Subject: Small spraying drone for our farm supply catalogue

We sell crop protection equipment to growers and spraying contractors. Many of them have terraces, wet paddies and orchard corners that a tractor cannot reach, and they still spray these with knapsacks. We want to offer an electric spraying multicopter with a 10 litre tank. We expect to sell about 200 a year. It is a mid-priced product: buyers compare prices, but they also expect to repair it.

One person must be able to carry it to the field. Ready to fill, with batteries in, it should weigh less than 20 kg. Folded for a small van it must fit within 800 x 800 mm on the floor and 700 mm in height. Folding it, and changing batteries between flights, should need no tools.

With a full tank it should hover for 0.18 hours, about 11 minutes, on no more than 3.3 kW. The system voltage is 44.4 V nominal, to suit our charging and test benches. Total lift should be at least one and a half times the full take-off weight, for gusts and quick stops.

Our customers stock 110-02 fan tips, so please use those, at 3.5 bar. We need at least 3 litres a minute in total, over a strip about 3 m wide. The spray has to be carried down into the leaves and must not drift off above them.

It will work in pesticide mist, dust and mud, and will be rinsed after use. Dealers should be able to replace a motor, an arm or the pump with ordinary hand tools.

**Design reasoning**

**What the full tank asks for**

I budget 16.5 kg with batteries, of which 0.56 kg is the hand transmitter that stays on the ground. Ten litres bring take-off to 26 kg, or 255 N. I size the hover at 67 N per rotor, 268 N in all, which allows for about 1.3 kg of growth. The peak is 128 N per rotor, and that load sizes the arms.

**Four large rotors**

Power decides the rotor size. Four 762 mm propellers sweep 1.82 m², and 268 N then needs 2.1 kW of ideal air power. At three quarters propeller efficiency and 85% electrical efficiency this is 3.3 kW. Four 508 mm propellers would need half as much again, about 4.9 kW, and miss the limit. Six 622 mm propellers have the same area and could survive a failed motor, but they add two of every motor, hinge and controller. At a middle price I take four, but then a lost motor means a crash. Whether the buyer will have that is still to be asked; if not, it needs the six. The flight controller is set to stop the other motors then, and always to keep it inside a boundary. How far this must lie from people is still to be worked out, from speed, height and the throw of a broken blade.

The motors sit on a 1,500 mm diagonal. Neighbours are 1,061 mm apart, with 299 mm between blade circles. The circles stay 369 mm from the centre, so the wash passes outside the tank and carries the spray down.

**Folding into a van**

Motors 1,061 mm apart cannot fit in 800 mm, so the arms fold. If they folded downward, each motor would hang 391 mm below its hinge, at 359 mm from the centre, where the leg stands at about 369 mm. They fold sideways instead, by 135 degrees, and each lies along one side of the body. The blades swing back along the arms. The outermost blade edges are then 703 mm apart.

Each hinge has an upright 5 mm spring pin set 15 mm beside the tube's axis, which leaves an 18 mm bore for the leads. Peak lift bends the joint with 128 N x 0.391 m = 50 N m and tries to open its lower edge. A toggle latch beside the tube would have little lever against that. A screwed sleeve holds the collar all round: it slides 30 mm, then takes eight turns of M45 x 1.5. This is slower than a latch but needs no tool. Fork and tongue are 7075-T6, because someone may lean on an unlocked arm: 90 N at the motor already puts 35 N m into the knuckle.

The inner tube is 6061-T6, 34.9 mm across with a 1.6 mm wall. Where it leaves the outer root clamp it carries 128 N x 0.623 m = 80 N m, which is 60 MPa. The outer tube is bought carbon fibre, 35 x 31 mm, to keep mass off the arm's end.

**Motor and blades**

A 100 rpm per volt outrunner drives each propeller directly and gives 0.095 N m per ampere. Hover takes 2.3 N m at 2,900 rpm, or 24 A; the peak takes 4.5 N m, or 47 A. The controller is good for 80 A. The motor's continuous rating is 2.4 N m, so a full-tank hover uses nearly all of it. That is why the bell has fan slots and the controller sits on a finned cover in the wash.

Two 12 x 24 x 6 bearings carry the shaft. A circlip under the lower one takes the lift, and a lip at the top of the tower passes it to the motor mount.

The blades are glass-filled nylon. With 800 a year of each hand they earn injection moulds. A blade weighs about 54 g with its centre 0.18 m out, so at 4,000 rpm it pulls 0.054 x 0.18 x 419² = 1.7 kN. The 26 mm eye around its 10 mm bush has 95 mm² of net section, which gives 18 MPa. Lift also bends the neck, where I estimate 39 MPa at the peak. A strap over the two bushes holds their upper ends.

**Tank and spray line**

A long boom would have to fold as well. I hang one nozzle under each rotor instead, about 273 mm below the arm. Each 110-02 tip passes 0.85 l/min at 3.5 bar, so four give 3.4 l/min. A diaphragm pump with a bypass valve supplies them.

The tank is rotomoulded HDPE, since 200 a year do not pay for a blow mould. Below its crown it holds about 11.6 litres, and its lower walls slope in to a small flat floor with the sump in its middle. Moulded positions scatter, so the tank bolts pass 9 mm bores, which give 2 mm of play all round. The filler neck stands to the right, clear of the canopy. The tank's seals are FKM and its inserts stainless steel.

**Frame and legs**

Two laser-cut 6061 plates, 2.28 mm thick, sandwich eight milled root clamps. Two bent tube hoops, 17.5 mm across, form the legs, and two rails beside them carry the tank. Twin clamps join hoops and rails, and the inner four reach up to the lower plate. Each foot stands 142 mm outside its hip and 320 mm below it, so nearly half its load pushes the skids apart, and without cross ties the undercarriage would be too soft. Two angles of bent 1.52 mm sheet, 0.16 kg together, join the skids. They are screwed to flats on the skid couplers, fore and aft of the sump, which stays free. The canopy is formed ASA, since a 2 mm shell of this size suits a simple forming tool.

**Power, leads and hoses**

Two 22.2 V, 16 Ah packs in series give the 44.4 V asked for and hold 710 Wh. They lie side by side on a tray over the tank and slide out sideways once a strap is opened and two plugs are pulled. A heavy-copper board feeds the four arms.

Supply and signal leads run inside the arms, with loose turns in the outer tube to feed the fold. The spray hose stays outside and hangs in a slack bow under the hinge, so no liquid runs inside an arm.

**Assembly and repair**

The legs and rails go together first, then the tank, with its pump and tray, is lifted under them and bolted. The skids' ties go on next, since they would bar its way. The lower plate follows, then the arms, laid into their open clamps and plugged in. Caps, upper plate, flight controller and canopy close the centre. Blades come last, before the transmitter is tied on. A motor comes off with four clamp screws and two pegs once its leads and hose are freed; its controller hangs on a cover with four screws. Four screws free the pump once its hoses and lead are off.

**Check against the brief**

- Ten litres: met, with about 11.6 litres below the crown.
- Under 20 kg: not shown, as 16.5 kg is only a budget. The aluminium parts may bring it to about 18 kg, the skids' ties included, and I guess 0.5 kg more for taller stators. All masses must be added up before release, and the first one is weighed, and carried by one person.
- Folded size: met, at 703 mm of 800 across the blades and 595 mm of 700 over the antennas.
- No tools for arms and batteries: met.
- Lift of 1.5 times the weight: met. 512 N is 2.0 times 255 N, and 1.9 times the 268 N allowed for growth.
- 0.18 hours: 3.36 kW x 0.18 h = 605 Wh, 85% of the packs, or about 88% with the taller stators' weight. Not shown: the efficiencies are guessed, and how much the packs give when cold or aged is to be asked of their maker. If that is too little, they must be larger; to be tested.
- 3.3 kW: no margin at 67 N per rotor, and the pump adds 60 W while it sprays. That is 3.36 kW, a miss at about 18 kg; the blades must be longer. Their torque grows with their length, so 2.4 N m allows only 4%, or 0.13 kW, which my guessed efficiencies could swallow; the stators must therefore be taller too. Their 0.5 kg adds about 0.1 kW, which the blades must also win back. Both are to be worked out and tested.
- Spray rate: 3.4 l/min with 3.5 bar at the tips. With only 3.5 bar at the pump, hose losses would leave the tips short. The bypass valve of each machine is therefore set with water, all four tips spraying, until a gauge at the farthest tip shows 3.5 bar; to be tested.
- 3 m strip, spray reaching the leaves and drift above them: to be tested over a crop.
- Mist, dust, mud and rinsing: seals, gaskets and drains are in place; to be tested.
- Repair with hand tools: met for an arm and the pump, whose screws are hexagon socket. To change a motor, the lead contacts must first come out of their plug, which is too wide for the mount's lead bore; to be tested.
- Price: not costed; parts and moulds must be priced for 200 a year before release.

Weak spots remain. I estimate that without ties the legs would yield at a sink rate of about 1 m/s with a full tank. A harder landing can tip it with its blades turning, which is why the ties join the skids. What sink rate the legs bear with them is unproven, so they are to be drop-tested with a full tank, and the pilot must set it down gently. The blades' fatigue life in fast flight with a full tank is unproven, so the first set is spin-tested. That does not bend them at every turn, so a bending fatigue test must also set the hours at which they are replaced. The first battery tray is proof-loaded, and an insert of the first tank is pull-tested.

The longer blades and the taller stators are not yet in the model that follows. I hold back its release for them, the buyer's answer on a lost motor, the pack maker's answer, the sum of the masses, the price, the boundary's distance, the ties' drop test and the fatigue test.

design.py (build123d, millimetres) builds the pieces and their assembly, and ends with product, the parts list, where each made piece names the folder of its shop programs. Its other words: bodies: what moves as one, the first standing still; joins: how the copies of a body hold; joints: a tree, each at 0 in the pose drawn; holds_by: the pair that keeps a setting, or hand, or load; stops: copies that meet at the end of a range; cables: drawn only; order: each copy with the way it comes from, and how far; show: about six seconds of the product at work; comes_out: pulls right out; bends: pressed aside as the other moves; yearly: how many are made in a year; spec: the ratings, loads, sizes and flows of such a product; drives: what moves each axis; tools: tool points with their payload; balances: it walks, flies, swims or balances. Part 1 of 4:

FILE: design.py
"""Folding four-rotor crop sprayer, 10 litre class. The nose points to -x and the filler cap to +y."""
import functools
import math

from build123d import *


# Layout. The arms are front left, rear left, front right, rear right; heights on an arm count from its axis.
ARM_Z, MOTOR_R, ARM_ANGLES = 460, 750, (225, 315, 135, 45)
FOLDS = (0, 7, 5, 8)
HUB_ANGLES = (116, 68, 42, 140)
BLADE_LAGS = ((8, -11), (-11, -4), (-1, -4), (-1, 7))
CLOCKWISE, ANTICLOCKWISE = (0, 3), (1, 2)
CLEAR = {3: 3.4, 4: 4.5, 5: 5.5}
CORE = {2.5: 2.05, 3: 2.5, 4: 3.3, 5: 4.2, 6: 5.0, 8: 7.0, 12: 11.0}
LEAD_IN, SPLIT = 0.5, 1  # chamfer of bores and spigots; gap of the split clamps

# Canopy. Each row is a place round it: rim (x, y), shoulder (x, y, z), brow (x, y, z), roof edge (x, y), rounding in plan, rounding of the shoulder.
CANOPY_ROWS = [
    ((-200, 0), (-197, 0, 474), (-131, 0, 524), (-57, 0), 20, 26),
    ((-199, 30), (-196, 29, 474), (-128, 28, 523), (-57, 24), 12, 26),
    ((-188, 57), (-185, 55, 477), (-121, 52, 522), (-57, 45), 12, 20),
    ((-166, 73), (-164, 71, 488), (-111, 63, 522), (-57, 55), 10, 12),
    ((-139, 82), (-136, 79, 499), (-98, 70, 522), (-57, 62), 8, 8),
    ((-116, 107), (-113, 104, 496), (-84, 77, 523), (-56, 66), 10, 7),
    ((-92, 134), (-90, 131, 475), (-64, 81, 525), (-51, 69), 12, 7),
    ((-35, 134), (-35, 131, 475), (-27, 90, 521), (-22, 80), 20, 7),
    ((25, 134), (25, 131, 475), (24, 101, 512), (24, 91), 20, 7),
    ((81, 134), (80, 131, 475), (78, 107, 505), (78, 97), 12, 7),
    ((106, 108), (103, 105, 494), (101, 100, 506), (99, 92), 10, 7),
    ((132, 80), (130, 76, 492), (129, 74, 503), (127, 67), 8, 7),
    ((180, 77), (177, 74, 486), (176, 72, 497), (172, 65), 14, 7),
    ((195, 61), (191, 59, 485), (189, 58, 495), (183, 53), 14, 7),
    ((198, 0), (194, 0, 485), (192, 0, 495), (186, 0), 20, 7),
]
CANOPY_RIM_Z, ROOF_Z, ROOF_FALL, ROOF_MIDDLE = 436, 529, 0.125, 60
CANOPY_ROUNDS = (12, 4)  # at brow and roof edge
CANOPY_WALL = 2
CANOPY_SIDE = CANOPY_ROWS[7][0][1]
CANOPY_DRAFT = math.degrees(math.atan2(CANOPY_SIDE - CANOPY_ROWS[7][1][1], CANOPY_ROWS[7][1][2] - CANOPY_RIM_Z))
NOTCH_W, NOTCH_R = 43, (135, 175)
CANOPY_SCREW_Z, CANOPY_HOLE, CANOPY_WASHER = 450, 3.6, (3.2, 7, 1)

# Centre frame
PLATE_T = 2.28
ROOT_W, ROOT_T, ROOT_H, ROOT_SCREW, ROOT_RS = 54, 10, 22, 22, (78, 122)
DECK_Z, UPPER_Z = ARM_Z - ROOT_H, ARM_Z + ROOT_H
BELLY_Z = DECK_Z - PLATE_T
LOWER_OUTLINE = [(-193, 28), (-183, 52), (-163, 67), (-136, 76), (-89, 128), (79, 128), (129, 74), (177, 71), (190, 57)]
UPPER_LONG, UPPER_SHORT, PLATE_CORNER = 113, 71, 8
UPPER_WINDOWS, LEAD_WINDOW_D, LEAD_WINDOW_R = [((0, 54), 18, 18), ((6, -80), 30, 22)], 30, 54  # for leads and their plugs
CANOPY_SEAL_NIP = 0.75  # foam strip between the lower plate's edge and the canopy's rim
SPACER_D, SPACER_AT, SPACER_THREAD = 8, [(0, 106), (0, -106), (102, 0), (-102, 0)], 8
BRACKET_W, BRACKET_T, BRACKET_FOOT, BRACKET_H, BRACKET_SCREW_Y = 14, 3.04, 20, 18, 118
ANTENNA_AT = [(-24, -170, -2), (22, -170, 10), (24, 170, 5)]  # x, y, lean
ANTENNA_L, ANTENNA_D, ANTENNA_KNUCKLE, SMA_D, SMA_NUT = 146, 10, 12, 6.6, (6.35, 7.9, 1.8)
OUTRIGGER_W, OUTRIGGER_T, OUTRIGGER_SCREWS = 12, 3.42, (48, 58)
BOARD_HALF, BOARD_DIAGONAL, BOARD_T, BOARD_SCREW, STANDOFF_H = 58, 52, 1.6, [(46, 0), (-46, 0), (0, 46), (0, -46)], 10
BOARD_Z = DECK_Z + STANDOFF_H
MAIN_PAD, MAIN_PIN, XT60_PIN, AUX_PIN = (44, 13), 5.2, (2.3, 2.7), (1.5, 1.9, 3.5)  # pins: from the back, hole, pitch
XT60_W, XT60_H, XT60_L, XT60_PITCH, XT60_R, PLUG_GRIP = 15.6, 8.2, 18, 7.2, 31, 0.04
MOTOR_PLUG, SUPPLY_PLUG, PHASE_PLUG, SIGNAL_PLUG = (12, XT60_W, XT60_H, 7.5), (9, 16, 8, 7.5), (10, 17, 8, 7.5), (5, 8, 5, 4)  # long, wide, high, nose
AUX_X, AUX_Y, AUX_PLUG, SIGNAL_PAD = 12.5, -50, (14, 16, 5.4), (0, 54)
QS8_AT, QS8_W, QS8_T, QS8_PITCH, QS8_SCREW = (169, 30), 30, 16, 15, 20
LEAD_HOLES, LEAD_HOLE_D, GROMMET_BORE = [(133, -45), (-175, 0), (124, 0), (-82, 0)], 16, 7  # pump, level sensor, flowmeter and lamp, antennas; their plugs pass
CONTROLLER, CONTROLLER_PAD = (72, 48, 22), 3
PORT_Z, ARM_PORT_X, SENSOR_PORT_X, GNSS_PORT_Y, TAIL_PORT_Y = 7, 28, -14, 16, 5  # the flight controller's sockets
GNSS_X, GNSS_D, GNSS_H = -72, 54, 15
POWER_MODULE, POWER_MODULE_AT = (34, 26, 18), (-11, -86)
RECEIVER, RECEIVER_AT = (50, 36, 13), (-138, 0)
TAIL_LAMP, TAIL_LAMP_X = (26, 60, 14), 193

# Arms; places on the hinge count from its butt face
TUBE_D, TUBE_BORE, TUBE_SEAT = 35, 31, 35.1  # carbon tube 35 x 31; the glued seats leave a bond line, the clamps none
INNER_D, INNER_WALL, INNER_FROM = 34.925, 1.6, 70
BOOT_D, BOOT_BORE, BOOT_FROM, BOOT_L = 42, 33, 140, 52
BUNG_R, BUNG_L = 100, 12
PIN_R, PIN_SIDE, PIN_D, PIN_L, FOLD_RANGE = 359, 15, 5, 22, 135
KNUCKLE_R, KNUCKLE_FLAT, KNUCKLE_FILLET, KNUCKLE_ROOM, TONGUE_T, KNUCKLE_PLAY = 5, 4.4, 4.2, 8.5, 12, 0.1
POCKET_R, LUG_RELIEF_Y, LUG_RELIEF_DEPTH, TONGUE_RELIEF_Y = 3.3, 9, 4, 7.3
SOCKET_D, COLLAR_D, CABLE_BORE, CABLE_MOUTH = 40, 42.8, 18, 20
LOCK_D, LOCK_PITCH, LOCK_FROM, LOCK_TO = 45, 1.5, -21, -8
FORK_END, FORK_FLOOR, FORK_SCREWS = -45, -12, (-39, -28)
COLLAR_L, TONGUE_END, TONGUE_FLOOR = 21, 78, 16
SLEEVE_D, SLEEVE_L, SLEEVE_LIP, SLEEVE_TRAVEL, SLEEVE_THREAD, SLEEVE_RELIEF = 50, 48, 7, 42, 14, 4.15
SLEEVE_TAIL_D, SLEEVE_TAPER, SLEEVE_BORE, LIP_BORE = 44, 11, 43.4, 40.3
FLUTES, FLUTE_D, FLUTE_DEPTH = 16, 8, 0.8
SLEEVE_X = COLLAR_L + SLEEVE_LIP - SLEEVE_L + SLEEVE_TRAVEL
STOP_SCREW_X = SLEEVE_X + SLEEVE_L + 2.25
LOCK_RING, LOCK_RING_X, LOCK_RING_GROOVE = (37.5, 1.5), 25, (37.7, 2)  # greased O-ring under the locked sleeve's lip, squeezed 13%
CLIP_L, CLIP_W, PEG_HOLE = 8, 12, 3.2
UNION_CLIP, HOSE_CLIP = (13, 21, 4), (6, 8.5, 3.5)  # what it holds, that one's axis and the screw's head above the seat
UNION_X, UNION_L, FORK_CLIP_X, TONGUE_CLIP_X, HOSE_BOW = -62, 36, -32, 74.5, (25, 0, -50)

# Power unit; x counts from the rotor's axis
MOTOR_D, MOUNT_BOTTOM, MOUNT_RIM, MOUNT_DECK, MOUNT_RECESS_D = 88, -22, 7, 3, 83
DRAINS, DRAIN_W = 8, 12  # gaps in the rim, down to the deck: water runs out and cooling air in
ROOM_D, ROOM_LUG_R, ROOM_FILLET, COVER_SCREW_R = 80, 4.5, 4.2, 39.5
TOWER_D, TOWER_FOOT_D, TOWER_TOP, TOWER_LIP, TOWER_LIP_D = 34, 38, 29, 1.5, 21
SADDLE_D, SADDLE_FROM, SADDLE_TO, TUBE_END, SADDLE_FILLET, NECK_FILLET = 41, -100, -46, -50, 8, 6.5
LUG_W, LUG_L, LUG_T, LUG_SCREW_Y, LUG_SCREW_XS, CAP_LUG_T, CAP_FILLET = 55, 24, 8, 23.6, (-94, -83), 8, 3.3
MOTOR_PEG_X = -75  # a screw from above and one from below peg the clamp to the tube, with the rotor upright
LEAD_BORE_D, LEAD_BORE_Z, PHASE_HOLE_D, PHASE_HOLE_X, BUSH_GRIP = 14, -9.5, 12, 26, 1.2
LEAD_D, MAIN_D, PHASE_D, SIGNAL_D = 4.2, 6.3, 3.5, 2.5  # 12, 8 and 14 AWG silicone wire
LEADS_AT, PHASE_R = [(-2.6, -11, LEAD_D), (2.6, -11, LEAD_D), (0, -6, SIGNAL_D)], 2.4  # y, z and size of the leads in their bush
BUNG_LEADS = [(-XT60_PITCH / 2, -4, LEAD_D), (XT60_PITCH / 2, -4, LEAD_D), (0, 4, SIGNAL_D)]
BEARING, JOURNAL_D, SEAT_D = (12, 24, 6), 12.005, 23.98  # 6901 with C3 play, on k5 and in N7
UPPER_BEARING_Z = TOWER_TOP - TOWER_LIP - BEARING[2]
RETAINER_D, RETAINER_BORE, RETAINER_SCREW_R, SPACER_PLAY = 40, 21, 15.5, 0.1
SPACER_L, INNER_SPACER_BORE, INNER_SPACER_D, INNER_SPACER_END = UPPER_BEARING_Z - BEARING[2], 12.1, 20, 2
COVER_THREAD, RETAINER_THREAD = (8, 10), (5.5, 6.8)  # depths of tap and drill
STATOR_D, STATOR_H, STATOR_Z, TEETH, MAGNETS, AIR_GAP = 81, 20, 9, 36, 40, 0.4
RING_BORE, RING_Z, RING_H = 85, 8, 24
BELL_TOP, BELL_T, BELL_SPIGOT, BELL_RECESS_D, BELL_EDGE = 38, 3.5, 2, 82, 1.5  # the spigot clears the stator by 1 above and 0.6 beside it
BELL_FLOOR, FAN_SLOTS, FAN_W, FAN_FROM, FAN_TOP = 33, 12, 11, 23.5, 35.5  # the vanes between the slots draw air up through the winding
FLANGE_D, FLANGE_T, SHOULDER_D, PILOT_L, SHAFT_END = 38, 5, 15.5, 7, -3
CIRCLIP_GROOVE, CIRCLIP_SLOT = 11.5, 1.1  # DIN 471, 12 mm
HUB_PCD, HUB_T, HUB_D, HUB_BAR_W, HUB_END_D, BLADE_BOLT_R, STRAP_W = 30, 10, 40, 16, 20, 41, 14
BLADE_SWING = (-126.6, 141.9)  # of an anticlockwise blade, until it meets the hub or the strap
BLADE_ROOT_D, BLADE_ROOT_T, BUSH_D, BUSH_BORE, WASHER = 26, 6, 10, 5.1, (10.5, 20, 1)  # the root takes the pull by its width, as a thicker one would mould with voids
BUSH_FOOT_D, BUSH_FOOT_T, BUSH_SEAT = 14, 2.5, 14.04
DISC_SPRING, DISC_SET = (10.2, 20, 0.5), 0.8  # DIN 2093 C, 1.15 high when free: set at mid travel, it takes up the moulded root's tolerance and swelling
HUB_TOP = BELL_TOP + HUB_T
BLADE_Z = HUB_TOP + DISC_SET + WASHER[2] + BLADE_ROOT_T / 2
STRAP_Z = BLADE_Z + BLADE_ROOT_T / 2 + WASHER[2]
# Blade rows: radius, leading edge, trailing edge, thickness, pitch angle
BLADE_ROWS = [(47, 11, -11, 5.4, 0), (60, 12, -12, 5.4, 4), (75, 14, -16, 5.2, 13), (92, 18, -23, 5, 19), (110, 21, -29, 4.8, 21),
              (132, 22, -31, 4.6, 20), (165, 22, -29, 4.4, 17.5), (205, 21, -26, 4, 15), (250, 19, -22, 3.6, 13), (300, 16, -17, 3.1, 11.5),
              (340, 12, -13, 2.6, 10.5), (364, 10, -10, 2.3, 10), (376, 8, -8, 2.1, 10), (381, 5, -4, 2, 10)]
BLADE_LAND, AEROFOIL = 0.9, [(0, 0), (0.06, 0.55), (0.16, 0.87), (0.32, 1), (0.55, 0.84), (0.78, 0.47), (1, 0)]  # along the chord, share of the thickness
GASKET_T, GASKET_SET, COVER_T = 1, 0.85, 3.5
FINS, FIN_T, FIN_H, FIN_FROM, FIN_TO = 16, 1.8, 8, 23, 39  # under the cover, in the propeller's wash
COVER_Z = MOUNT_BOTTOM - GASKET_SET - COVER_T
ESC_D, ESC_H, LAMP_D, LAMP_X = 56, 8, 9, 34
ESC_SOCKET, SUPPLY_AT, PHASE_AT, PHASE_PITCH = 9, (10.6, -6), (-8.5, 0.5), 5
HEAD_FLANGE_D, HEAD_FLANGE_T, HEAD_D, HEAD_TIP_D, HEAD_CONE_Z, HEAD_L, HEAD_SCREW_R = 36, 3, 22, 17, -32, 48, 14.5
HEAD_PORT_Z, HEAD_FLAT, HEAD_FLAT_H, HEAD_BORE = -21, 9, 16, 6.5
STEM_D, STEM_BORE, STEM_L, STEM_THREAD, STEM_END_L, STEM_RELIEF = 12.7, 6.35, 152, 12, 15, (10.6, 2)
STEM_SEAL, STEM_SEAL_SET = (5, 3), 2.4  # O-ring at each end of the stem, squeezed 20%
STEM_SOCKET = STEM_END_L + STEM_SEAL_SET
NOZZLE_D, NOZZLE_L, VALVE_D, VALVE_L, TIP_D, TIP_L = 19, 34, 23, 36, 27, 13

# Landing gear
LEG_D, LEG_WALL, LEG_BEND = 17.462, 1.5, 40  # 11/16 inch tube
FOOT, HIP = (290, 277, 18), (147, 135, 338)
ELBOW_D, ELBOW_REACH = 36, 104
COUPLER_X, COUPLER_D, COUPLER_L, SPIGOT_L, SPIGOT_D, COUPLER_SCREW = 152, 23, 22, 20, 14.2, 22
TIE_SEAT, TIE_EDGES, TIE_H, TIE_END = 10, (-8, 12), 16, 10  # height of the couplers' flats; the ties are bent from the tray's sheet
RAIL_X, RAIL_Y, RAIL_END_Y, RAIL_BEND, RAIL_Z, TANK_BOLT_X = 119, 147, 52, 35, HIP[2], 66
TWIN_X, TWIN_PITCH, TWIN_L, TWIN_T, TWIN_H, TWIN_BORE, TWIN_Y = (HIP[0] + RAIL_X) / 2, HIP[0] - RAIL_X, 50, 12, 12.5, 17.5, 98
TWIN_HEAD_D, TWIN_HEAD_DEPTH, TWIN_CORNER = 9, 5.5, 4
POST_Y, POST_H, POST_WINDOW, POST_WINDOW_Z, POST_SCREW = 60, BELLY_Z - RAIL_Z, (38, 70, 6.5), 52, 12
POST_SILL = POST_WINDOW_Z - POST_WINDOW[1] / 2
# Screws from below peg the clamp bases: to the rails at each clamp, to the hoops only at the inner ones, where a landing bends them least
HOOP_PEGS, RAIL_PEGS = [(HIP[0], side * POST_Y) for side in (-1, 1)], [(side * RAIL_X, y) for y in (POST_Y, TWIN_Y) for side in (-1, 1)]

# Tank
RAIL_SPACER, RAIL_SPACER_D, RAIL_HOLE, RAIL_NIP, RAIL_WASHER = 5, 15, 11, 0.15, (5.3, 15, 1)
RAIL_SPACER_BORE, RAIL_SPACER_EDGE = 9, 0.3  # wide for M5, between the large washer and the insert's flange: it takes up the tank's shrinkage
INSERT_HEAD, INSERT_FLANGE_D, INSERT_D, INSERT_L, INSERT_THREAD = 1, 13, 8, 9.5, 8
INSERT_HOLE, SOCKET_DEPTH, CORE_PIN = INSERT_D - 0.4, 10.5, (6.6, 13)  # each socket is cored small, and drilled to less than the insert's knurls
BOSS_D, BOSS_TAPER, BOSS_ROUND = 14.2, 2, 3
TRAY_HOLE, PUMP_HOLE = 7.5, 7  # wide for M5, under flanged heads: the tank's shrinkage moves its inserts by up to 2.3 across the tray and 1.5 across the pump's foot
TANK_TOP = RAIL_Z - LEG_D / 2 - RAIL_SPACER - INSERT_HEAD
TANK_L, TANK_W, TANK_R, TANK_EDGE, TANK_WAIST, WAIST_R = 330, 330, 110, 8, 240, 25
TANK_BOTTOM, TANK_LEAN, BOTTOM_R, TANK_WALL = 170, 51, 15, 3.2
CROWN, CROWN_R, CROWN_EDGE = (212, 268, 26), 30, 10
LOBE_W, LOBE_H, LOBE_EDGE, LOBE_BLEND, TANK_BLEND = 100, 58, 9, 3, 2
NECK_Y, NECK_D, NECK_PITCH, NECK_TOP, MOUTH_D = 222, 78, 4, 363, 64
SUMP_D, SUMP_L, SUMP_PITCH, SUMP_HOLE = 36, 20, 2, 16
# Neck and sump are spin-welded to the tank: flange, pilot and length of thread
NECK_FITTING, SUMP_FITTING, WELD_FLANGE_T = (83, 70, 22), (46, 22, 13.5), 3
CAP_D, CAP_H, CAP_T, CAP_FLUTES, CAP_FLUTE_D, CAP_FLUTE_DEPTH, CAP_EDGE, VENT_D = 93, 27, 5, 12, 16, 1.5, 1.5, 22
CAP_RIB_L, CAP_RIB_W, CAP_RIB_H, CAP_BOSS_D, CAP_RIB_FILLET = 84, 17, 2, 26, 4.2
SEAL_T, SEAL_SET, CAP_SEAL_BORE, SUMP_SEAL_BORE, SEAL_GROOVE = 2, 1.7, 69, 20, (1.4, 2.5)
SUMP_CAP_D, SUMP_CAP_H, SUMP_CAP_T, G_QUARTER = 44, 24, 9, 13.157
FILTER_D, FILTER_BORE, FILTER_L, FILTER_FLANGE, FILTER_WINDOW = 15.6, 12.5, 50, (19.6, 1.5), 9
SLOPE_AT, PUMP_FOOT, PUMP_FOOT_T, PUMP_AXIS, PUMP_D = 58, (72, 44), 4, 36, 48
TEE_ANGLE, TEE_Z, TEE_LUG, TEE_OFF, METER_Z, METER_LUG = 53, 275, 15, 9, 278, 24
SENSOR_AT, SENSOR_D, SENSOR_H, SENSOR_LUG = 64, 28, 16, 22  # down the front slope, where 0.9 litres are left
TRAY_T, TRAY_L, TRAY_Y, TRAY_PLAY, TRAY_LIP, TRAY_SCREW, TRAY_SLOT, TRAY_SLOT_PITCH = 1.52, 180, 30, 3.5, 16, (58, 68), (20, 12), 24
FLARE_L, FLARE_ANGLE, FLARE_FROM, STOP_W, STOP_H = 18, 25, 4, 120, 40
EAR_L, EAR_H, EAR_SLOT, STRAP_H = 30, 49, (4, 26), 31
PACK, PAD_T, PAD_SET, PAD, PAD_X, WEBBING = (76, 190, 63), 5, 4.5, (56, 170), 42, (25, 0.8)  # 6S 16 Ah pack
TRAY_Z = TANK_TOP + CROWN[2] + INSERT_HEAD
PACK_Y, PACK_Z = TRAY_Y + (TRAY_L - PACK[1]) / 2, TRAY_Z + TRAY_T + PAD_SET
RADIO, RADIO_AT, RADIO_LEAN, RADIO_BAR, RADIO_TIES = (170, 118, 38), (-8, -178, 308), 18, (16, 6, 3), (-44, 44)

UP, DOWN = (Align.CENTER, Align.CENTER, Align.MIN), (Align.CENTER, Align.CENTER, Align.MAX)
BOTH, QUARTERS = (-1, 1), [(-1, -1), (1, -1), (-1, 1), (1, 1)]

# Turned profiles as (radius, place along the axis)
FORK_OUTSIDE = [(SOCKET_D / 2 - LEAD_IN, FORK_END), (SOCKET_D / 2, FORK_END + LEAD_IN), (SOCKET_D / 2, LOCK_FROM), (LOCK_D / 2 - 1, LOCK_FROM), (LOCK_D / 2, LOCK_FROM + 1),
                (LOCK_D / 2, LOCK_TO - 1.1), (COLLAR_D / 2, LOCK_TO), (COLLAR_D / 2, KNUCKLE_R + 1)]
FORK_INSIDE = [(TUBE_SEAT / 2 + LEAD_IN, FORK_END), (TUBE_SEAT / 2, FORK_END + LEAD_IN), (TUBE_SEAT / 2, FORK_FLOOR), (CABLE_BORE / 2 + LEAD_IN, FORK_FLOOR), (CABLE_BORE / 2, FORK_FLOOR + LEAD_IN),
               (CABLE_BORE / 2, (CABLE_BORE - CABLE_MOUTH) / 2), (CABLE_MOUTH / 2, 0), (CABLE_MOUTH / 2, KNUCKLE_R + 1)]
TONGUE_OUTSIDE = [(SOCKET_D / 2 - LEAD_IN, TONGUE_END), (SOCKET_D / 2, TONGUE_END - LEAD_IN), (SOCKET_D / 2, COLLAR_L), (COLLAR_D / 2, COLLAR_L), (COLLAR_D / 2, -KNUCKLE_R - 1)]
TONGUE_INSIDE = [(TUBE_SEAT / 2 + LEAD_IN, TONGUE_END), (TUBE_SEAT / 2, TONGUE_END - LEAD_IN), (TUBE_SEAT / 2, TONGUE_FLOOR), (CABLE_BORE / 2 + LEAD_IN, TONGUE_FLOOR), (CABLE_BORE / 2, TONGUE_FLOOR - LEAD_IN),
                 (CABLE_BORE / 2, (CABLE_MOUTH - CABLE_BORE) / 2), (CABLE_MOUTH / 2, 0), (CABLE_MOUTH / 2, -KNUCKLE_R - 1)]
SLEEVE_OUTSIDE = [(SLEEVE_D / 2 - 1, 0), (SLEEVE_D / 2, 1), (SLEEVE_D / 2, SLEEVE_L - SLEEVE_TAPER), (SLEEVE_TAIL_D / 2, SLEEVE_L)]
SLEEVE_INSIDE = [(LOCK_D / 2 + 0.3, 0), (LOCK_D / 2, 0.3), (LOCK_D / 2, SLEEVE_THREAD), (LOCK_D / 2 + 0.2, SLEEVE_THREAD), (LOCK_D / 2 + 0.2, SLEEVE_THREAD + SLEEVE_RELIEF),
                 (SLEEVE_BORE / 2, SLEEVE_THREAD + SLEEVE_RELIEF), (SLEEVE_BORE / 2, SLEEVE_L - SLEEVE_LIP), (LIP_BORE / 2 + LEAD_IN, SLEEVE_L - SLEEVE_LIP),
                 (LIP_BORE / 2, SLEEVE_L - SLEEVE_LIP + 2 * LEAD_IN), (LIP_BORE / 2, SLEEVE_L)]
BELL_RIM = RING_Z + RING_H
BELL_OUTSIDE = [(RING_BORE / 2 - 0.03 - LEAD_IN, BELL_RIM - BELL_SPIGOT), (RING_BORE / 2 - 0.03, BELL_RIM - BELL_SPIGOT + LEAD_IN), (RING_BORE / 2 - 0.03, BELL_RIM), (MOTOR_D / 2, BELL_RIM),
                (MOTOR_D / 2, BELL_TOP - BELL_EDGE), (MOTOR_D / 2 - BELL_EDGE, BELL_TOP)]
BELL_INSIDE = [(BELL_RECESS_D / 2, BELL_RIM - BELL_SPIGOT), (BELL_RECESS_D / 2, BELL_FLOOR), (FLANGE_D / 2 + 0.5, BELL_FLOOR), (FLANGE_D / 2 + 0.5, BELL_TOP - BELL_T),
               (BEARING[0] / 2 + 0.3, BELL_TOP - BELL_T), (BEARING[0] / 2, BELL_TOP - BELL_T + 0.3), (BEARING[0] / 2, BELL_TOP)]
INNER_SPACER_NOSE = [(SHOULDER_D / 2, 0), (SHOULDER_D / 2, INNER_SPACER_END), (INNER_SPACER_D / 2, INNER_SPACER_END + (INNER_SPACER_D - SHOULDER_D) / 2)]
BUSH_L = STRAP_Z - HUB_TOP  # the bolt is tight on the bush, and the disc spring clamps the blade
BUSH_OUTSIDE = [(BUSH_D / 2 - 0.3, BUSH_L), (BUSH_D / 2, BUSH_L - 0.3), (BUSH_D / 2, 0), (BUSH_FOOT_D / 2, 0), (BUSH_FOOT_D / 2, -BUSH_FOOT_T)]
FLANGE_Z = BELL_TOP - BELL_T - FLANGE_T
SHAFT_JOURNAL = [(JOURNAL_D / 2 - LEAD_IN, SHAFT_END), (JOURNAL_D / 2, SHAFT_END + LEAD_IN), (JOURNAL_D / 2, TOWER_TOP - TOWER_LIP), (SHOULDER_D / 2, TOWER_TOP - TOWER_LIP),
                 (SHOULDER_D / 2, FLANGE_Z), (FLANGE_D / 2, FLANGE_Z), (FLANGE_D / 2, FLANGE_Z + FLANGE_T)]
SHAFT_PILOT = [(BEARING[0] / 2 - 0.02 - LEAD_IN, FLANGE_Z + FLANGE_T + PILOT_L), (BEARING[0] / 2 - 0.02, FLANGE_Z + FLANGE_T + PILOT_L - LEAD_IN), (BEARING[0] / 2 - 0.02, FLANGE_Z + FLANGE_T)]
HEAD_OUTSIDE = [(HEAD_TIP_D / 2, -HEAD_L), (HEAD_D / 2, HEAD_CONE_Z), (HEAD_D / 2, -HEAD_FLANGE_T), (HEAD_FLANGE_D / 2, -HEAD_FLANGE_T), (HEAD_FLANGE_D / 2, 0)]
STEM_END = [(STEM_THREAD / 2 - 0.7, STEM_END_L), (STEM_THREAD / 2, STEM_END_L - 0.7), (STEM_THREAD / 2, STEM_RELIEF[1]), (STEM_RELIEF[0] / 2, STEM_RELIEF[1]), (STEM_RELIEF[0] / 2, 0), (STEM_D / 2, 0)]
RAIL_SLEEVE = [(RAIL_HOLE / 2 - 0.1 - RAIL_SPACER_EDGE, RAIL_SPACER + LEG_D - RAIL_NIP), (RAIL_HOLE / 2 - 0.1, RAIL_SPACER + LEG_D - RAIL_NIP - RAIL_SPACER_EDGE), (RAIL_HOLE / 2 - 0.1, RAIL_SPACER),
               (RAIL_SPACER_D / 2, RAIL_SPACER), (RAIL_SPACER_D / 2, 0)]
COUPLER_END = [(SPIGOT_D / 2 - 1, COUPLER_L / 2 + SPIGOT_L), (SPIGOT_D / 2, COUPLER_L / 2 + SPIGOT_L - 1), (SPIGOT_D / 2, COUPLER_L / 2), (COUPLER_D / 2 - 1, COUPLER_L / 2), (COUPLER_D / 2, COUPLER_L / 2 - 1)]


def half_section(outside, inside=None, plane=Plane.XZ):
    """The face that a turned piece is revolved from; without an inside it is solid."""
    inside = inside or [(0, outside[0][1]), (0, outside[-1][1])]
    return Face(Wire.make_polygon([plane.from_local_coords(p) for p in outside + inside[::-1]]))


ALONG_X = Plane((0, 0, 0), x_dir=(0, 1, 0), z_dir=(0, 0, -1))


def ring_of(radius, count, start=45):
    return [(radius * math.cos(a), radius * math.sin(a)) for a in (math.radians(start + 360 * k / count) for k in range(count))]


def blind_hole(d, depth, tap=0, tap_depth=0):
    """What a drill, and a tap after it, take out below z = 0."""
    steps = [(tap / 2, 0), (tap / 2, -tap_depth), (d / 2, -tap_depth)] if tap else [(d / 2, 0)]
    return Solid.revolve(Face(Wire.make_polygon([(r, 0, z) for r, z in [(0, 0), *steps, (d / 2, -depth), (0, -depth - 0.3 * d)]])), 360, Axis.Z)


def facing(origin, way):
    """A place whose z points the given way."""
    return Plane(origin, z_dir=way).location


def eased(corners, reaches):
    """The control points of a closed outline whose corners are rounded over the given lengths."""
    return [p if q is p else p + (q - p) * min(reach / (q - p).length, 0.33)
            for k, (p, reach) in enumerate(zip(corners, reaches)) for q in (corners[k - 1], p, corners[(k + 1) % len(corners)])]


@functools.cache
def canopy_ribs():
    """Lines from the rim to the roof, all round the canopy: skirt, round, cheek, round, bevel, round."""
    rows, mirrored = CANOPY_ROWS, lambda half: half + [Vector(p.X, -p.Y, p.Z) for p in half[-2:0:-1]]
    roof_at = lambda x, y: Vector(x, y, ROOF_Z - ROOF_FALL * x)
    levels = [[Vector(*r[0], CANOPY_RIM_Z) for r in rows], [Vector(r[1]) for r in rows], [Vector(r[2]) for r in rows], [roof_at(*r[3]) for r in rows]]
    ribs, around = [], rows + rows[-2:0:-1]
    rounds = [p.Z for p in eased([Vector(*r[0], r[5]) for r in around], [r[4] for r in around])]
    for rounding, rim, shoulder, brow, roof in zip(rounds, *(eased(mirrored(level), [r[4] for r in around]) for level in levels)):
        rib, corners = [rim], (rim, shoulder, brow, roof, roof_at(ROOF_MIDDLE, 0))
        for before, corner, after, reach in zip(corners, corners[1:], corners[2:], (rounding, *CANOPY_ROUNDS)):
            a, b = (corner + (q - corner) * min(reach / (q - corner).length, 0.4) for q in (before, after))
            rib += [a, (a + b) / 4 + corner / 2, b]
        ribs.append(rib)
    return ribs


def canopy_rings(depth):
    """Closed sections from the rim to the roof, so far under the skin."""
    ribs, rings = canopy_ribs(), []
    for j in range(len(ribs[0]) - 1):
        ring = []
        for i, rib in enumerate(ribs):
            up = (rib[j + (j % 3 != 1)] - rib[j - (j % 3 != 0)]).normalized()
            a, b = ((q - p).cross(up).normalized() for p, q in ((ribs[i - 1][j], rib[j]), (rib[j], ribs[(i + 1) % len(ribs)][j])))
            step = (a + b) * (depth / (1 + a.dot(b)))
            ring.append(rib[j] + (step if j else step - up * (step.Z / up.Z)))
        rings.append(ring)
    rings.append([rib[-1] - Vector(ROOF_FALL, 0, 1).normalized() * depth for rib in ribs])
    half = len(ribs) // 2
    knots = [0, 0, *range(half), half - 1, half - 1]
    return [Wire([Edge.make_bspline((ring * 2)[k:k + half + 1], knots, 2) for k in (1, half + 1)]) for ring in rings]


def canopy_skin(rings):
    """The roof, and the lofted bands under it."""
    bands = [Shell.make_loft(rings[k:k + 2], ruled=True).faces() + Shell.make_loft(rings[k + 1:k + 4]).faces() for k in range(0, len(rings) - 1, 3)]
    return [Face(rings[-1]), *(face for band in bands for face in band)]


def canopy_screw_places():
    lean = math.radians(CANOPY_DRAFT)
    y = CANOPY_SIDE - (CANOPY_SCREW_Z - CANOPY_RIM_Z) * math.tan(lean)
    return [facing((0, side * y, CANOPY_SCREW_Z), (0, side * math.cos(lean), math.sin(lean))) for side in BOTH]


def make_canopy():
    outer, inner = canopy_rings(0), canopy_rings(CANOPY_WALL)
    with BuildPart() as canopy:
        add(Solid(Shell([*canopy_skin(outer), *canopy_skin(inner), Face(outer[0], [inner[0]])])), clean=False)
        with BuildSketch(*(Plane.YZ.rotated((0, 0, angle)).offset(NOTCH_R[0]) for angle in ARM_ANGLES)):
            with Locations((0, ARM_Z - NOTCH_W / 2)):
                SlotCenterToCenter(NOTCH_W, NOTCH_W, rotation=90)
        extrude(amount=NOTCH_R[1] - NOTCH_R[0], mode=Mode.SUBTRACT, clean=False)
        with Locations(*canopy_screw_places()):
            Cylinder(CANOPY_HOLE / 2, 4 * CANOPY_WALL, mode=Mode.SUBTRACT)
    return canopy.part


ROOT_SCREWS = [(Rot(0, 0, angle) * Pos(r, side * ROOT_SCREW)).position for angle in ARM_ANGLES for r in ROOT_RS for side in BOTH]
ROOT_SCREWS = [(p.X, p.Y) for p in ROOT_SCREWS]
ROOT_PEGS = ring_of(ROOT_RS[0], 4)  # a screw from below pegs each tube in its inner clamp, where it is not bent
POST_SCREWS = [(sx * (TWIN_X + side * POST_SCREW), sy * POST_Y) for sx, sy in QUARTERS for side in BOTH]
BRACKET_SCREWS = [(0, side * BRACKET_SCREW_Y) for side in BOTH]
OUTRIGGER_SCREW_AT = [(x, y - math.copysign(back, y)) for x, y, _ in ANTENNA_AT for back in OUTRIGGER_SCREWS]
QS8_SCREWS = [(QS8_AT[0], sy * QS8_AT[1] + side * QS8_SCREW) for sy in BOTH for side in BOTH]


def lower_outline():
    with BuildSketch() as outline:
        Polygon(*[(x, -y) for x, y in LOWER_OUTLINE], *LOWER_OUTLINE[::-1], align=None)
        fillet(outline.vertices(), PLATE_CORNER)
    return outline.sketch


def make_lower_plate():
    with BuildPart() as plate:
        with BuildSketch():
            add(lower_outline())
            with Locations(*[(QS8_AT[0], side * QS8_AT[1]) for side in BOTH]):
                RectangleRounded(QS8_T + 0.6, QS8_W + 0.6, 1.5, mode=Mode.SUBTRACT)
            with Locations(*LEAD_HOLES):
                Circle(LEAD_HOLE_D / 2, mode=Mode.SUBTRACT)
            with Locations(*ROOT_SCREWS, *ROOT_PEGS, *POST_SCREWS):
                Circle(CLEAR[4] / 2, mode=Mode.SUBTRACT)
            with Locations(*SPACER_AT, *BOARD_SCREW, *BRACKET_SCREWS, *OUTRIGGER_SCREW_AT, *QS8_SCREWS):
                Circle(CLEAR[3] / 2, mode=Mode.SUBTRACT)
        extrude(amount=PLATE_T)
    return plate.part


def make_upper_plate():
    with BuildPart() as plate:
        with BuildSketch() as flat:
            Rectangle(2 * UPPER_LONG, 2 * UPPER_LONG)
            chamfer(flat.vertices(), UPPER_LONG - UPPER_SHORT)
            fillet(flat.vertices(), PLATE_CORNER)
            for at, length, width in UPPER_WINDOWS:
                with Locations(at):
                    RectangleRounded(length, width, PLATE_CORNER, mode=Mode.SUBTRACT)
            with Locations(*ring_of(LEAD_WINDOW_R, 4)):
                Circle(LEAD_WINDOW_D / 2, mode=Mode.SUBTRACT)
            with Locations(*ROOT_SCREWS):
                Circle(CLEAR[4] / 2, mode=Mode.SUBTRACT)
            with Locations(*SPACER_AT):
                Circle(CLEAR[3] / 2, mode=Mode.SUBTRACT)
        extrude(amount=PLATE_T)
    return plate.part


def root_half():
    """One half of an arm's root clamp, below the tube's axis, which is x."""
    with BuildSketch(Plane.YZ) as half:
        with Locations((0, -(ROOT_H + SPLIT / 2) / 2)):
            RectangleRounded(ROOT_W, ROOT_H - SPLIT / 2, 1)
        Circle(INNER_D / 2, mode=Mode.SUBTRACT)
        chamfer(half.vertices().filter_by(lambda v: abs(math.hypot(v.X, v.Y) - INNER_D / 2) < 0.01), LEAD_IN)
    return half.sketch


def make_root_saddle():
    with BuildPart() as saddle:
        extrude(root_half(), amount=ROOT_T / 2, both=True)
        with GridLocations(0, ROOT_SCREW, 1, 3):
            Hole(4 / 2)  # M4
    return saddle.part


def make_root_cap():
    with BuildPart() as cap:
        extrude(root_half(), amount=ROOT_T / 2, both=True)
        with GridLocations(0, 2 * ROOT_SCREW, 1, 2):
            Hole(CLEAR[4] / 2)
    return cap.part


def make_plate_spacer():
    with BuildPart() as spacer:
        Cylinder(SPACER_D / 2, 2 * ROOT_H)
        chamfer(spacer.edges().filter_by(GeomType.CIRCLE), LEAD_IN)
        with Locations(Pos(0, 0, ROOT_H), Rot(180, 0, 0) * Pos(0, 0, ROOT_H)):
            add(blind_hole(CORE[3], SPACER_THREAD + 2, 3, SPACER_THREAD), mode=Mode.SUBTRACT)
    return spacer.part


# The canopy bracket's heel, where its outer faces would meet, is its origin; its leg leans in with the canopy's skirt.
BRACKET_BEND = 90 + CANOPY_DRAFT
BRACKET_Y = CANOPY_SIDE - CANOPY_WALL / math.cos(math.radians(CANOPY_DRAFT)) - (DECK_Z - CANOPY_RIM_Z) * math.tan(math.radians(CANOPY_DRAFT))
BRACKET_LEG_SCREW = Pos(-BRACKET_Y, 0, -DECK_Z) * Rot(0, 0, -90) * canopy_screw_places()[1] * Pos(0, 0, -CANOPY_WALL)


def make_canopy_bracket():
    lean = math.radians(CANOPY_DRAFT)
    with BuildPart() as bracket:
        with BuildSketch(Plane.XZ):
            with BuildLine():
                FilletPolyline((-BRACKET_FOOT, 0), (0, 0), (-BRACKET_H * math.sin(lean), BRACKET_H * math.cos(lean)), radius=2 * BRACKET_T)
                offset(amount=BRACKET_T, side=Side.LEFT)
            make_face()
        extrude(amount=BRACKET_W / 2, both=True)
        with Locations(Pos(BRACKET_SCREW_Y - BRACKET_Y, 0), BRACKET_LEG_SCREW):
            Cylinder(3 / 2, 3 * BRACKET_T, mode=Mode.SUBTRACT)  # M3
    return bracket.part


def make_antenna_bracket():
    with BuildPart() as bracket:
        with BuildSketch():
            with Locations((-OUTRIGGER_SCREWS[1] / 2, 0)):
                SlotCenterToCenter(OUTRIGGER_SCREWS[1], OUTRIGGER_W)
            Circle(SMA_D / 2, mode=Mode.SUBTRACT)
        extrude(amount=OUTRIGGER_T)
        with Locations(*[(-back, 0) for back in OUTRIGGER_SCREWS]):
            Hole(3 / 2)  # M3
    return bracket.part


MAIN_PINS = [(MAIN_PAD[0], side * MAIN_PAD[1]) for side in BOTH]
XT60_PINS = [tuple((Rot(0, 0, angle) * Pos(XT60_R + XT60_PIN[0], side * XT60_PITCH / 2)).position)[:2] for angle in ARM_ANGLES for side in BOTH]
AUX_PINS = [(side * AUX_X + k * AUX_PIN[2], AUX_Y + AUX_PLUG[1] / 2 - AUX_PIN[0]) for side in BOTH for k in (-1, 0, 1)]


def make_distribution_board():
    with BuildPart() as board:
        with BuildSketch() as flat:
            Rectangle(2 * BOARD_HALF, 2 * BOARD_HALF)
            Rectangle(2 * BOARD_DIAGONAL, 2 * BOARD_DIAGONAL, rotation=45, mode=Mode.INTERSECT)
            with Locations(*BOARD_SCREW):
                Circle(3.2 / 2, mode=Mode.SUBTRACT)
        extrude(amount=BOARD_T)
        for places, d in ((MAIN_PINS, MAIN_PIN), (XT60_PINS, XT60_PIN[1]), (AUX_PINS, AUX_PIN[1])):
            with Locations(*places):
                Hole(d / 2)
    return board.part


INNER_L = PIN_R + FORK_FLOOR - INNER_FROM
# Holes through one wall of the inner tube: place from its inner end, side, diameter
INNER_HOLES = [(ROOT_RS[0] - INNER_FROM, -1, 4.2), (PIN_R + FORK_CLIP_X - INNER_FROM, -1, PEG_HOLE), *[(PIN_R + x - INNER_FROM, 1, 2.7) for x in FORK_SCREWS]]


def make_inner_tube():
    with BuildPart() as tube:
        with BuildSketch(Plane.YZ):
            Circle(INNER_D / 2)
            Circle(INNER_D / 2 - INNER_WALL, mode=Mode.SUBTRACT)
        extrude(amount=INNER_L)
        for x, side, d in INNER_HOLES:
            with Locations((x, 0, side * INNER_D / 2)):
                Cylinder(d / 2, 8, mode=Mode.SUBTRACT)
    return tube.part


def make_arm_boot():
    with BuildPart() as boot:
        with BuildSketch(Plane.YZ):
            Circle(BOOT_D / 2)
            Circle(BOOT_BORE / 2, mode=Mode.SUBTRACT)
        extrude(amount=BOOT_L)
    return boot.part


def knuckle_plan(side):
    """A hinge half from above, on that side of the butt face: the knuckle round the pin, and the slanted face that stops the fold."""
    far, slope = 100, math.tan(math.radians(90 - FOLD_RANGE / 2))
    with BuildSketch() as plan:
        corners = [(0, PIN_SIDE), (side * far, PIN_SIDE + far * slope), (side * far, -far), (0, -far)]
        Polygon(*corners[::-side], align=None)
        with Locations((0, PIN_SIDE)):
            Circle(KNUCKLE_R)
        with Locations((-side * KNUCKLE_R, PIN_SIDE - KNUCKLE_FLAT - 1)):
            Rectangle(2 * KNUCKLE_R, 2, mode=Mode.SUBTRACT)
        fillet(plan.vertices().filter_by(lambda v: v.Y > PIN_SIDE and 0 < side * v.X < KNUCKLE_R), KNUCKLE_FILLET)
    return plan.sketch


def knuckle_pockets(y, z):
    """Two open pockets in a hinge half's face, beyond y and beyond z to both sides."""
    with BuildSketch(Plane.YZ) as pockets:
        with Locations(*[(y + 15, side * (z + 15)) for side in BOTH]):
            RectangleRounded(30, 30, POCKET_R)
    return pockets.sketch


def make_hinge_fork():
    with BuildPart() as fork:
        revolve(half_section(FORK_OUTSIDE, FORK_INSIDE, ALONG_X), Axis.X)
        extrude(knuckle_plan(-1), amount=LOCK_D, both=True, mode=Mode.INTERSECT)
        with Locations((0, PIN_SIDE)):
            Box(2 * KNUCKLE_ROOM, 2 * PIN_SIDE, TONGUE_T + 2 * KNUCKLE_PLAY, mode=Mode.SUBTRACT)
            Hole(PIN_D / 2)
        extrude(Pos(-LUG_RELIEF_DEPTH) * knuckle_pockets(LUG_RELIEF_Y, PIN_L / 2), amount=3 * KNUCKLE_R, mode=Mode.SUBTRACT)
        with Locations(*[(x, 0, SOCKET_D / 2) for x in FORK_SCREWS]):
            Cylinder(2.5 / 2, 8, mode=Mode.SUBTRACT)  # M2.5
        with Locations((FORK_CLIP_X, 0, -SOCKET_D / 2)):
            Cylinder(3 / 2, 8, mode=Mode.SUBTRACT)  # M3
    return fork.part


def make_hinge_tongue():
    with BuildPart() as tongue:
        revolve(half_section(TONGUE_OUTSIDE, TONGUE_INSIDE, ALONG_X), Axis.X)
        extrude(knuckle_plan(1), amount=LOCK_D, both=True, mode=Mode.INTERSECT)
        extrude(knuckle_pockets(TONGUE_RELIEF_Y, TONGUE_T / 2), amount=KNUCKLE_ROOM, both=True, mode=Mode.SUBTRACT)
        with Locations((0, PIN_SIDE)):
            Hole(PIN_D / 2)
        with Locations((STOP_SCREW_X, 0, SOCKET_D / 2)):
            Cylinder(2.5 / 2, 8, mode=Mode.SUBTRACT)  # M2.5
        with Locations((TONGUE_CLIP_X, 0, -SOCKET_D / 2)):
            Cylinder(3 / 2, 8, mode=Mode.SUBTRACT)  # M3
        with BuildSketch(Plane.YZ.offset(LOCK_RING_X)):
            Circle(SOCKET_D)
            Circle(LOCK_RING_GROOVE[0] / 2, mode=Mode.SUBTRACT)
        extrude(amount=LOCK_RING_GROOVE[1] / 2, both=True, mode=Mode.SUBTRACT)
    return tongue.part


def make_lock_sleeve():
    with BuildPart() as sleeve:
        revolve(half_section(SLEEVE_OUTSIDE, SLEEVE_INSIDE), Axis.Z)
        with PolarLocations((SLEEVE_D + FLUTE_D) / 2 - FLUTE_DEPTH, FLUTES):
            Hole(FLUTE_D / 2)
    return sleeve.part


def saddle_section(lug_t, radius):
    """The half ring of the motor's tube clamp with its two lugs, below the tube's axis, which is x."""
    with BuildSketch(Plane.YZ) as section:
        Circle(SADDLE_D / 2)
        Rectangle(LUG_W, SPLIT + 2 * lug_t)
        with Locations((0, -SPLIT / 2)):
            Rectangle(2 * LUG_W, LUG_W, align=(Align.CENTER, Align.MIN), mode=Mode.SUBTRACT)
        fillet(section.vertices().filter_by(lambda v: abs(v.Y + SPLIT / 2 + lug_t) < 0.01 and abs(v.X) < SADDLE_D / 2), radius)
    return section.sketch


def mount_plan():
    with BuildSketch() as plan:
        Circle(MOTOR_D / 2)
        with Locations((SADDLE_FROM, 0)):
            Rectangle(-SADDLE_FROM, SADDLE_D, align=(Align.MIN, Align.CENTER))
            RectangleRounded(LUG_L + 2, LUG_W, 0.4, align=(Align.MIN, Align.CENTER))
        fillet(plan.vertices().filter_by(lambda v: abs(abs(v.Y) - SADDLE_D / 2) < 0.01 and v.X > SADDLE_FROM), NECK_FILLET)
    return plan.sketch


def mount_room():
    with BuildSketch() as room:
        Circle(ROOM_D / 2)
        with Locations(*ring_of(COVER_SCREW_R, 4)):
            Circle(ROOM_LUG_R, mode=Mode.SUBTRACT)
        fillet(room.vertices().filter_by(lambda v: abs(v.Y) > 1 and math.hypot(v.X, v.Y) > ROOM_D / 2 - 0.01), ROOM_FILLET)
    return room.sketch


def mount_drains():
    with BuildSketch(Plane.XY.offset(MOUNT_DECK)) as drains:
        with PolarLocations(MOTOR_D / 2, DRAINS, 180 / DRAINS):
            Rectangle(2 * DRAIN_W, DRAIN_W)
    return drains.sketch


LUG_SCREWS = [(x, side * LUG_SCREW_Y) for x in LUG_SCREW_XS for side in BOTH]

def make_motor_mount():
    with BuildPart() as mount:
        with Locations((SADDLE_TO, 0, MOUNT_BOTTOM)):
            Box(2 * MOTOR_D, MOTOR_D, -SPLIT / 2 - MOUNT_BOTTOM, align=(Align.MIN, Align.CENTER, Align.MIN))
        extrude(Pos(SADDLE_FROM) * saddle_section(LUG_T, SADDLE_FILLET), amount=SADDLE_TO - SADDLE_FROM, dir=(1, 0, 0))
        extrude(mount_plan(), amount=MOTOR_D, both=True, mode=Mode.INTERSECT)
        revolve(half_section([(MOTOR_D / 2, -SPLIT / 2), (MOTOR_D / 2, MOUNT_RIM), (MOUNT_RECESS_D / 2, MOUNT_RIM), (MOUNT_RECESS_D / 2, MOUNT_DECK), (TOWER_FOOT_D / 2, MOUNT_DECK),
                              (TOWER_FOOT_D / 2, STATOR_Z), (TOWER_D / 2, STATOR_Z), (TOWER_D / 2, TOWER_TOP - LEAD_IN), (TOWER_D / 2 - LEAD_IN, TOWER_TOP)]), Axis.Z)
        extrude(mount_drains(), amount=MOUNT_RIM - MOUNT_DECK, mode=Mode.SUBTRACT)
        extrude(mount_room(), amount=MOUNT_BOTTOM, mode=Mode.SUBTRACT)
        revolve(half_section([(SEAT_D / 2 + LEAD_IN, 0), (SEAT_D / 2, LEAD_IN), (SEAT_D / 2, TOWER_TOP - TOWER_LIP), (TOWER_LIP_D / 2, TOWER_TOP - TOWER_LIP),
                              (TOWER_LIP_D / 2, TOWER_TOP)]), Axis.Z, mode=Mode.SUBTRACT)
        with Locations(facing((TUBE_END, 0, 0), (-1, 0, 0))):
            Cylinder(TUBE_D / 2, -SADDLE_FROM, align=UP, mode=Mode.SUBTRACT)
        with Locations(facing((TUBE_END, 0, LEAD_BORE_Z), (1, 0, 0))):
            Cylinder(LEAD_BORE_D / 2, 16, align=UP, mode=Mode.SUBTRACT)
        with Locations((PHASE_HOLE_X, 0)):
            Hole(PHASE_HOLE_D / 2)
        with Locations(*LUG_SCREWS, (MOTOR_PEG_X, 0)):
            Hole(3 / 2)  # M3
        with Locations(*[facing((x, y, MOUNT_BOTTOM), (0, 0, -1)) for x, y in ring_of(COVER_SCREW_R, 4)]):
            add(blind_hole(CORE[3], COVER_THREAD[1], 3, COVER_THREAD[0]), mode=Mode.SUBTRACT)
        with Locations(*[facing((x, y, 0), (0, 0, -1)) for x, y in ring_of(RETAINER_SCREW_R, 3, 0)]):
            add(blind_hole(CORE[3], RETAINER_THREAD[1], 3, RETAINER_THREAD[0]), mode=Mode.SUBTRACT)
    return mount.part


def make_clamp_cap():
    with BuildPart() as cap:
        with BuildSketch(Plane.YZ.offset(SADDLE_FROM)):
            Circle(SADDLE_D / 2)
            with Locations((0, -SPLIT / 2)):
                Rectangle(LUG_W, LUG_W, align=(Align.CENTER, Align.MAX), mode=Mode.INTERSECT)
        extrude(amount=SADDLE_TO - SADDLE_FROM)
        extrude(Pos(SADDLE_FROM) * saddle_section(CAP_LUG_T, CAP_FILLET), amount=LUG_L, dir=(1, 0, 0))
        with Locations(facing((TUBE_END, 0, 0), (-1, 0, 0))):
            Cylinder(TUBE_D / 2, -SADDLE_FROM, align=UP, mode=Mode.SUBTRACT)
        with Locations(*LUG_SCREWS):
            Hole(CLEAR[3] / 2)
        with Locations((MOTOR_PEG_X, 0)):
            Hole(3 / 2)  # M3
    return cap.part


def make_bearing_spacer():
    with BuildPart() as spacer:
        Cylinder((BEARING[1] - SPACER_PLAY) / 2, SPACER_L, align=UP)
        Hole(TOWER_LIP_D / 2)
    return spacer.part


def make_shaft_spacer():
    """It stands between the inner rings, so that a tube under the lower one takes the force that presses the shaft in; its collar centres it in the outer spacer."""
    with BuildPart() as spacer:
        revolve(half_section(INNER_SPACER_NOSE + [(r, SPACER_L - z) for r, z in INNER_SPACER_NOSE[::-1]]), Axis.Z)
        Hole(INNER_SPACER_BORE / 2)
    return spacer.part


def make_bearing_retainer():
    with BuildPart() as retainer:
        Cylinder(RETAINER_D / 2, PLATE_T, align=UP)
        Hole(RETAINER_BORE / 2)
        with Locations(*ring_of(RETAINER_SCREW_R, 3, 0)):
            Hole(CLEAR[3] / 2)
    return retainer.part


def fan_slots():
    with BuildSketch(Plane.XY.offset(FAN_TOP)) as slots:
        with PolarLocations(FAN_FROM + MOTOR_D / 4, FAN_SLOTS):
            SlotOverall(MOTOR_D / 2, FAN_W)
    return slots.sketch


def make_rotor_bell():
    with BuildPart() as bell:
        revolve(half_section(BELL_OUTSIDE, BELL_INSIDE), Axis.Z)
        extrude(fan_slots(), amount=RING_Z - FAN_TOP, mode=Mode.SUBTRACT)
        with Locations(*ring_of(HUB_PCD / 2, 4)):
            Hole(CLEAR[4] / 2)
    return bell.part


def make_flux_ring():
    with BuildPart() as ring:
        Cylinder(MOTOR_D / 2, RING_H, align=UP)
        Hole(RING_BORE / 2)
    return ring.part


def make_rotor_shaft():
    with BuildPart() as shaft:
        revolve(half_section(SHAFT_JOURNAL + SHAFT_PILOT[::-1]), Axis.Z)
        with BuildSketch():
            Circle(BEARING[0])
            Circle(CIRCLIP_GROOVE / 2, mode=Mode.SUBTRACT)
        extrude(amount=-CIRCLIP_SLOT, mode=Mode.SUBTRACT)
        with Locations(*ring_of(HUB_PCD / 2, 4)):
            Hole(4 / 2)  # M4
    return shaft.part


def hub_plan():
    with BuildSketch() as plan:
        Circle(HUB_D / 2)
        Rectangle(2 * BLADE_BOLT_R, HUB_BAR_W)
        with GridLocations(2 * BLADE_BOLT_R, 0, 2, 1):
            Circle(HUB_END_D / 2)
        fillet(plan.vertices().filter_by(lambda v: abs(abs(v.Y) - HUB_BAR_W / 2) < 0.01), NECK_FILLET)
    return plan.sketch


def make_propeller_hub():
    with BuildPart() as hub:
        extrude(hub_plan(), amount=HUB_T)
        Hole(BEARING[0] / 2)
        with Locations(*ring_of(HUB_PCD / 2, 4)):
            Hole(CLEAR[4] / 2)
        with Locations(*[(side * BLADE_BOLT_R, 0, HUB_T) for side in BOTH]):
            CounterBoreHole(5 / 2, BUSH_SEAT / 2, BUSH_FOOT_T)  # M5
    return hub.part


def make_propeller_strap():
    with BuildPart() as strap:
        with BuildSketch() as plan:
            Rectangle(2 * BLADE_BOLT_R, STRAP_W)
            with GridLocations(2 * BLADE_BOLT_R, 0, 2, 1):
                Circle(HUB_END_D / 2)
            fillet(plan.vertices().filter_by(lambda v: abs(abs(v.Y) - STRAP_W / 2) < 0.01), HUB_END_D)
            with GridLocations(2 * BLADE_BOLT_R, 0, 2, 1):
                Circle(5.3 / 2, mode=Mode.SUBTRACT)
            with GridLocations(BLADE_BOLT_R * 0.7, 0, 2, 1):
                SlotOverall(18, 5, mode=Mode.SUBTRACT)
        extrude(amount=PLATE_T)
    return strap.part


def make_blade_bush():
    """Its foot is bonded in the hub, so that spring, washers and blade stay on it until strap and bolt are on."""
    with BuildPart() as bush:
        revolve(half_section(BUSH_OUTSIDE), Axis.Z)
        Hole(BUSH_BORE / 2)
    return bush.part


def blade_chord(row):
    """The leading and the trailing edge of a row, from the blade's bolt."""
    radius, lead, trail, _, angle = row
    return [Vector(radius - BLADE_BOLT_R, y, y * math.tan(math.radians(angle))) for y in (lead, trail)]


def blade_section(row):
    """A flat-bottomed aerofoil between two narrow lands; toward the root it grows even and full."""
    lead, trail = blade_chord(row)
    outboard = min(1, (row[0] - BLADE_ROWS[0][0]) / 70)
    above, slimness = 0.5 + 0.4 * outboard, 0.4 + 0.6 * outboard
    back, face = ([lead + (trail - lead) * along + Vector(0, 0, way * (BLADE_LAND / 2 + share * full ** slimness * (row[3] - BLADE_LAND))) for along, full in AEROFOIL]
                  for way, share in ((1, above), (-1, 1 - above)))
    steps = [math.sqrt(along + 0.1) for along, _ in AEROFOIL]
    return Wire([Edge.make_spline(back, parameters=steps), Edge.make_line(back[-1], face[-1]), Edge.make_spline(face[::-1], parameters=[-s for s in steps[::-1]]), Edge.make_line(face[0], back[0])])


@functools.cache
def make_anticlockwise_blade():
    with BuildPart() as blade:
        loft([Face(blade_section(row)) for row in BLADE_ROWS])
        for way in BOTH:
            with BuildSketch():
                Circle(BLADE_ROOT_D / 2)
            extrude(amount=way * BLADE_ROOT_T / 2, taper=2)
        Hole((BUSH_D + 0.2) / 2)
    return blade.part


def make_clockwise_blade():
    with BuildPart() as blade:
        mirror(make_anticlockwise_blade(), Plane.XZ)
    return blade.part


def make_mount_gasket():
    with BuildPart() as gasket:
        Cylinder(MOTOR_D / 2, GASKET_T, align=UP)
        extrude(mount_room(), amount=GASKET_T, mode=Mode.SUBTRACT)
        with Locations(*ring_of(COVER_SCREW_R, 4)):
            Hole(CLEAR[3] / 2)
    return gasket.part


def cover_fins():
    with BuildSketch() as fins:
        with PolarLocations((FIN_FROM + FIN_TO) / 2, FINS, 180 / FINS):
            SlotOverall(FIN_TO - FIN_FROM, FIN_T)
    return fins.sketch


def make_mount_cover():
    with BuildPart() as cover:
        Cylinder(MOTOR_D / 2, COVER_T, align=UP)
        extrude(cover_fins(), amount=-FIN_H)
        with Locations(*ring_of(COVER_SCREW_R, 4)):
            Hole(CLEAR[3] / 2)
        with Locations(*ring_of(HEAD_SCREW_R, 4)):
            Hole(3 / 2)  # M3
        with Locations((LAMP_X, 0)):
            Hole(LAMP_D / 2)
    return cover.part


STEM_TAP, HEAD_WAY = STEM_SOCKET - 1.5, HEAD_L + HEAD_PORT_Z + 8


def make_stem_head():
    with BuildPart() as head:
        revolve(half_section(HEAD_OUTSIDE), Axis.Z)
        with Locations(facing((0, 0, -HEAD_L), (0, 0, -1))):
            Cylinder(CORE[12] / 2, STEM_SOCKET, align=DOWN, mode=Mode.SUBTRACT)
            Cylinder(STEM_THREAD / 2, STEM_TAP, align=DOWN, mode=Mode.SUBTRACT)  # M12 x 1
            add(blind_hole(HEAD_BORE, HEAD_WAY), mode=Mode.SUBTRACT)
        with Locations((-HEAD_FLAT, 0, HEAD_PORT_Z)):
            Box(HEAD_D, HEAD_D, HEAD_FLAT_H, align=(Align.MAX, Align.CENTER, Align.CENTER), mode=Mode.SUBTRACT)
        with Locations(facing((0, 0, HEAD_PORT_Z), (-1, 0, 0))):
            Cylinder(6 / 2, HEAD_D, align=UP, mode=Mode.SUBTRACT)  # M6
        with Locations(*ring_of(HEAD_SCREW_R, 4)):
            Hole(CLEAR[3] / 2)
    return head.part


def make_nozzle_stem():
    with BuildPart() as stem:
        revolve(half_section(STEM_END + [(r, -STEM_L - z) for r, z in STEM_END[::-1]]), Axis.Z)
        Hole(STEM_BORE / 2)
    return stem.part


SKID_END = COUPLER_X + COUPLER_L / 2
HOOP_POINTS = [(SKID_END, -FOOT[1], FOOT[2]), (FOOT[0], -FOOT[1], FOOT[2]), (HIP[0], -HIP[1], HIP[2]), HIP, FOOT, (SKID_END, FOOT[1], FOOT[2])]
RAIL_POINTS = [(-RAIL_X, RAIL_END_Y, 0), (-RAIL_X, RAIL_Y, 0), (RAIL_X, RAIL_Y, 0), (RAIL_X, RAIL_END_Y, 0)]
LEG_WAY = (Vector(HIP) - Vector(FOOT)).normalized()


def bent_tube(points, radius, d, bore):
    """A tube along the points, with its corners bent to the radius."""
    points = [Vector(p) for p in points]
    edges, start = [], points[0]
    for before, corner, after in zip(points, points[1:], points[2:]):
        back, on = (before - corner).normalized(), (after - corner).normalized()
        reach = radius / math.tan(math.radians(back.get_angle(on)) / 2)
        edges += [Edge.make_line(start, corner + back * reach), Edge.make_tangent_arc(corner + back * reach, -back, corner + on * reach)]
        start = corner + on * reach
    mouth = Plane(points[0], z_dir=points[1] - points[0])
    return Solid.sweep(Face(Wire.make_circle(d / 2, mouth), [Wire.make_circle(bore / 2, mouth)]), Wire([*edges, Edge.make_line(start, points[-1])]))
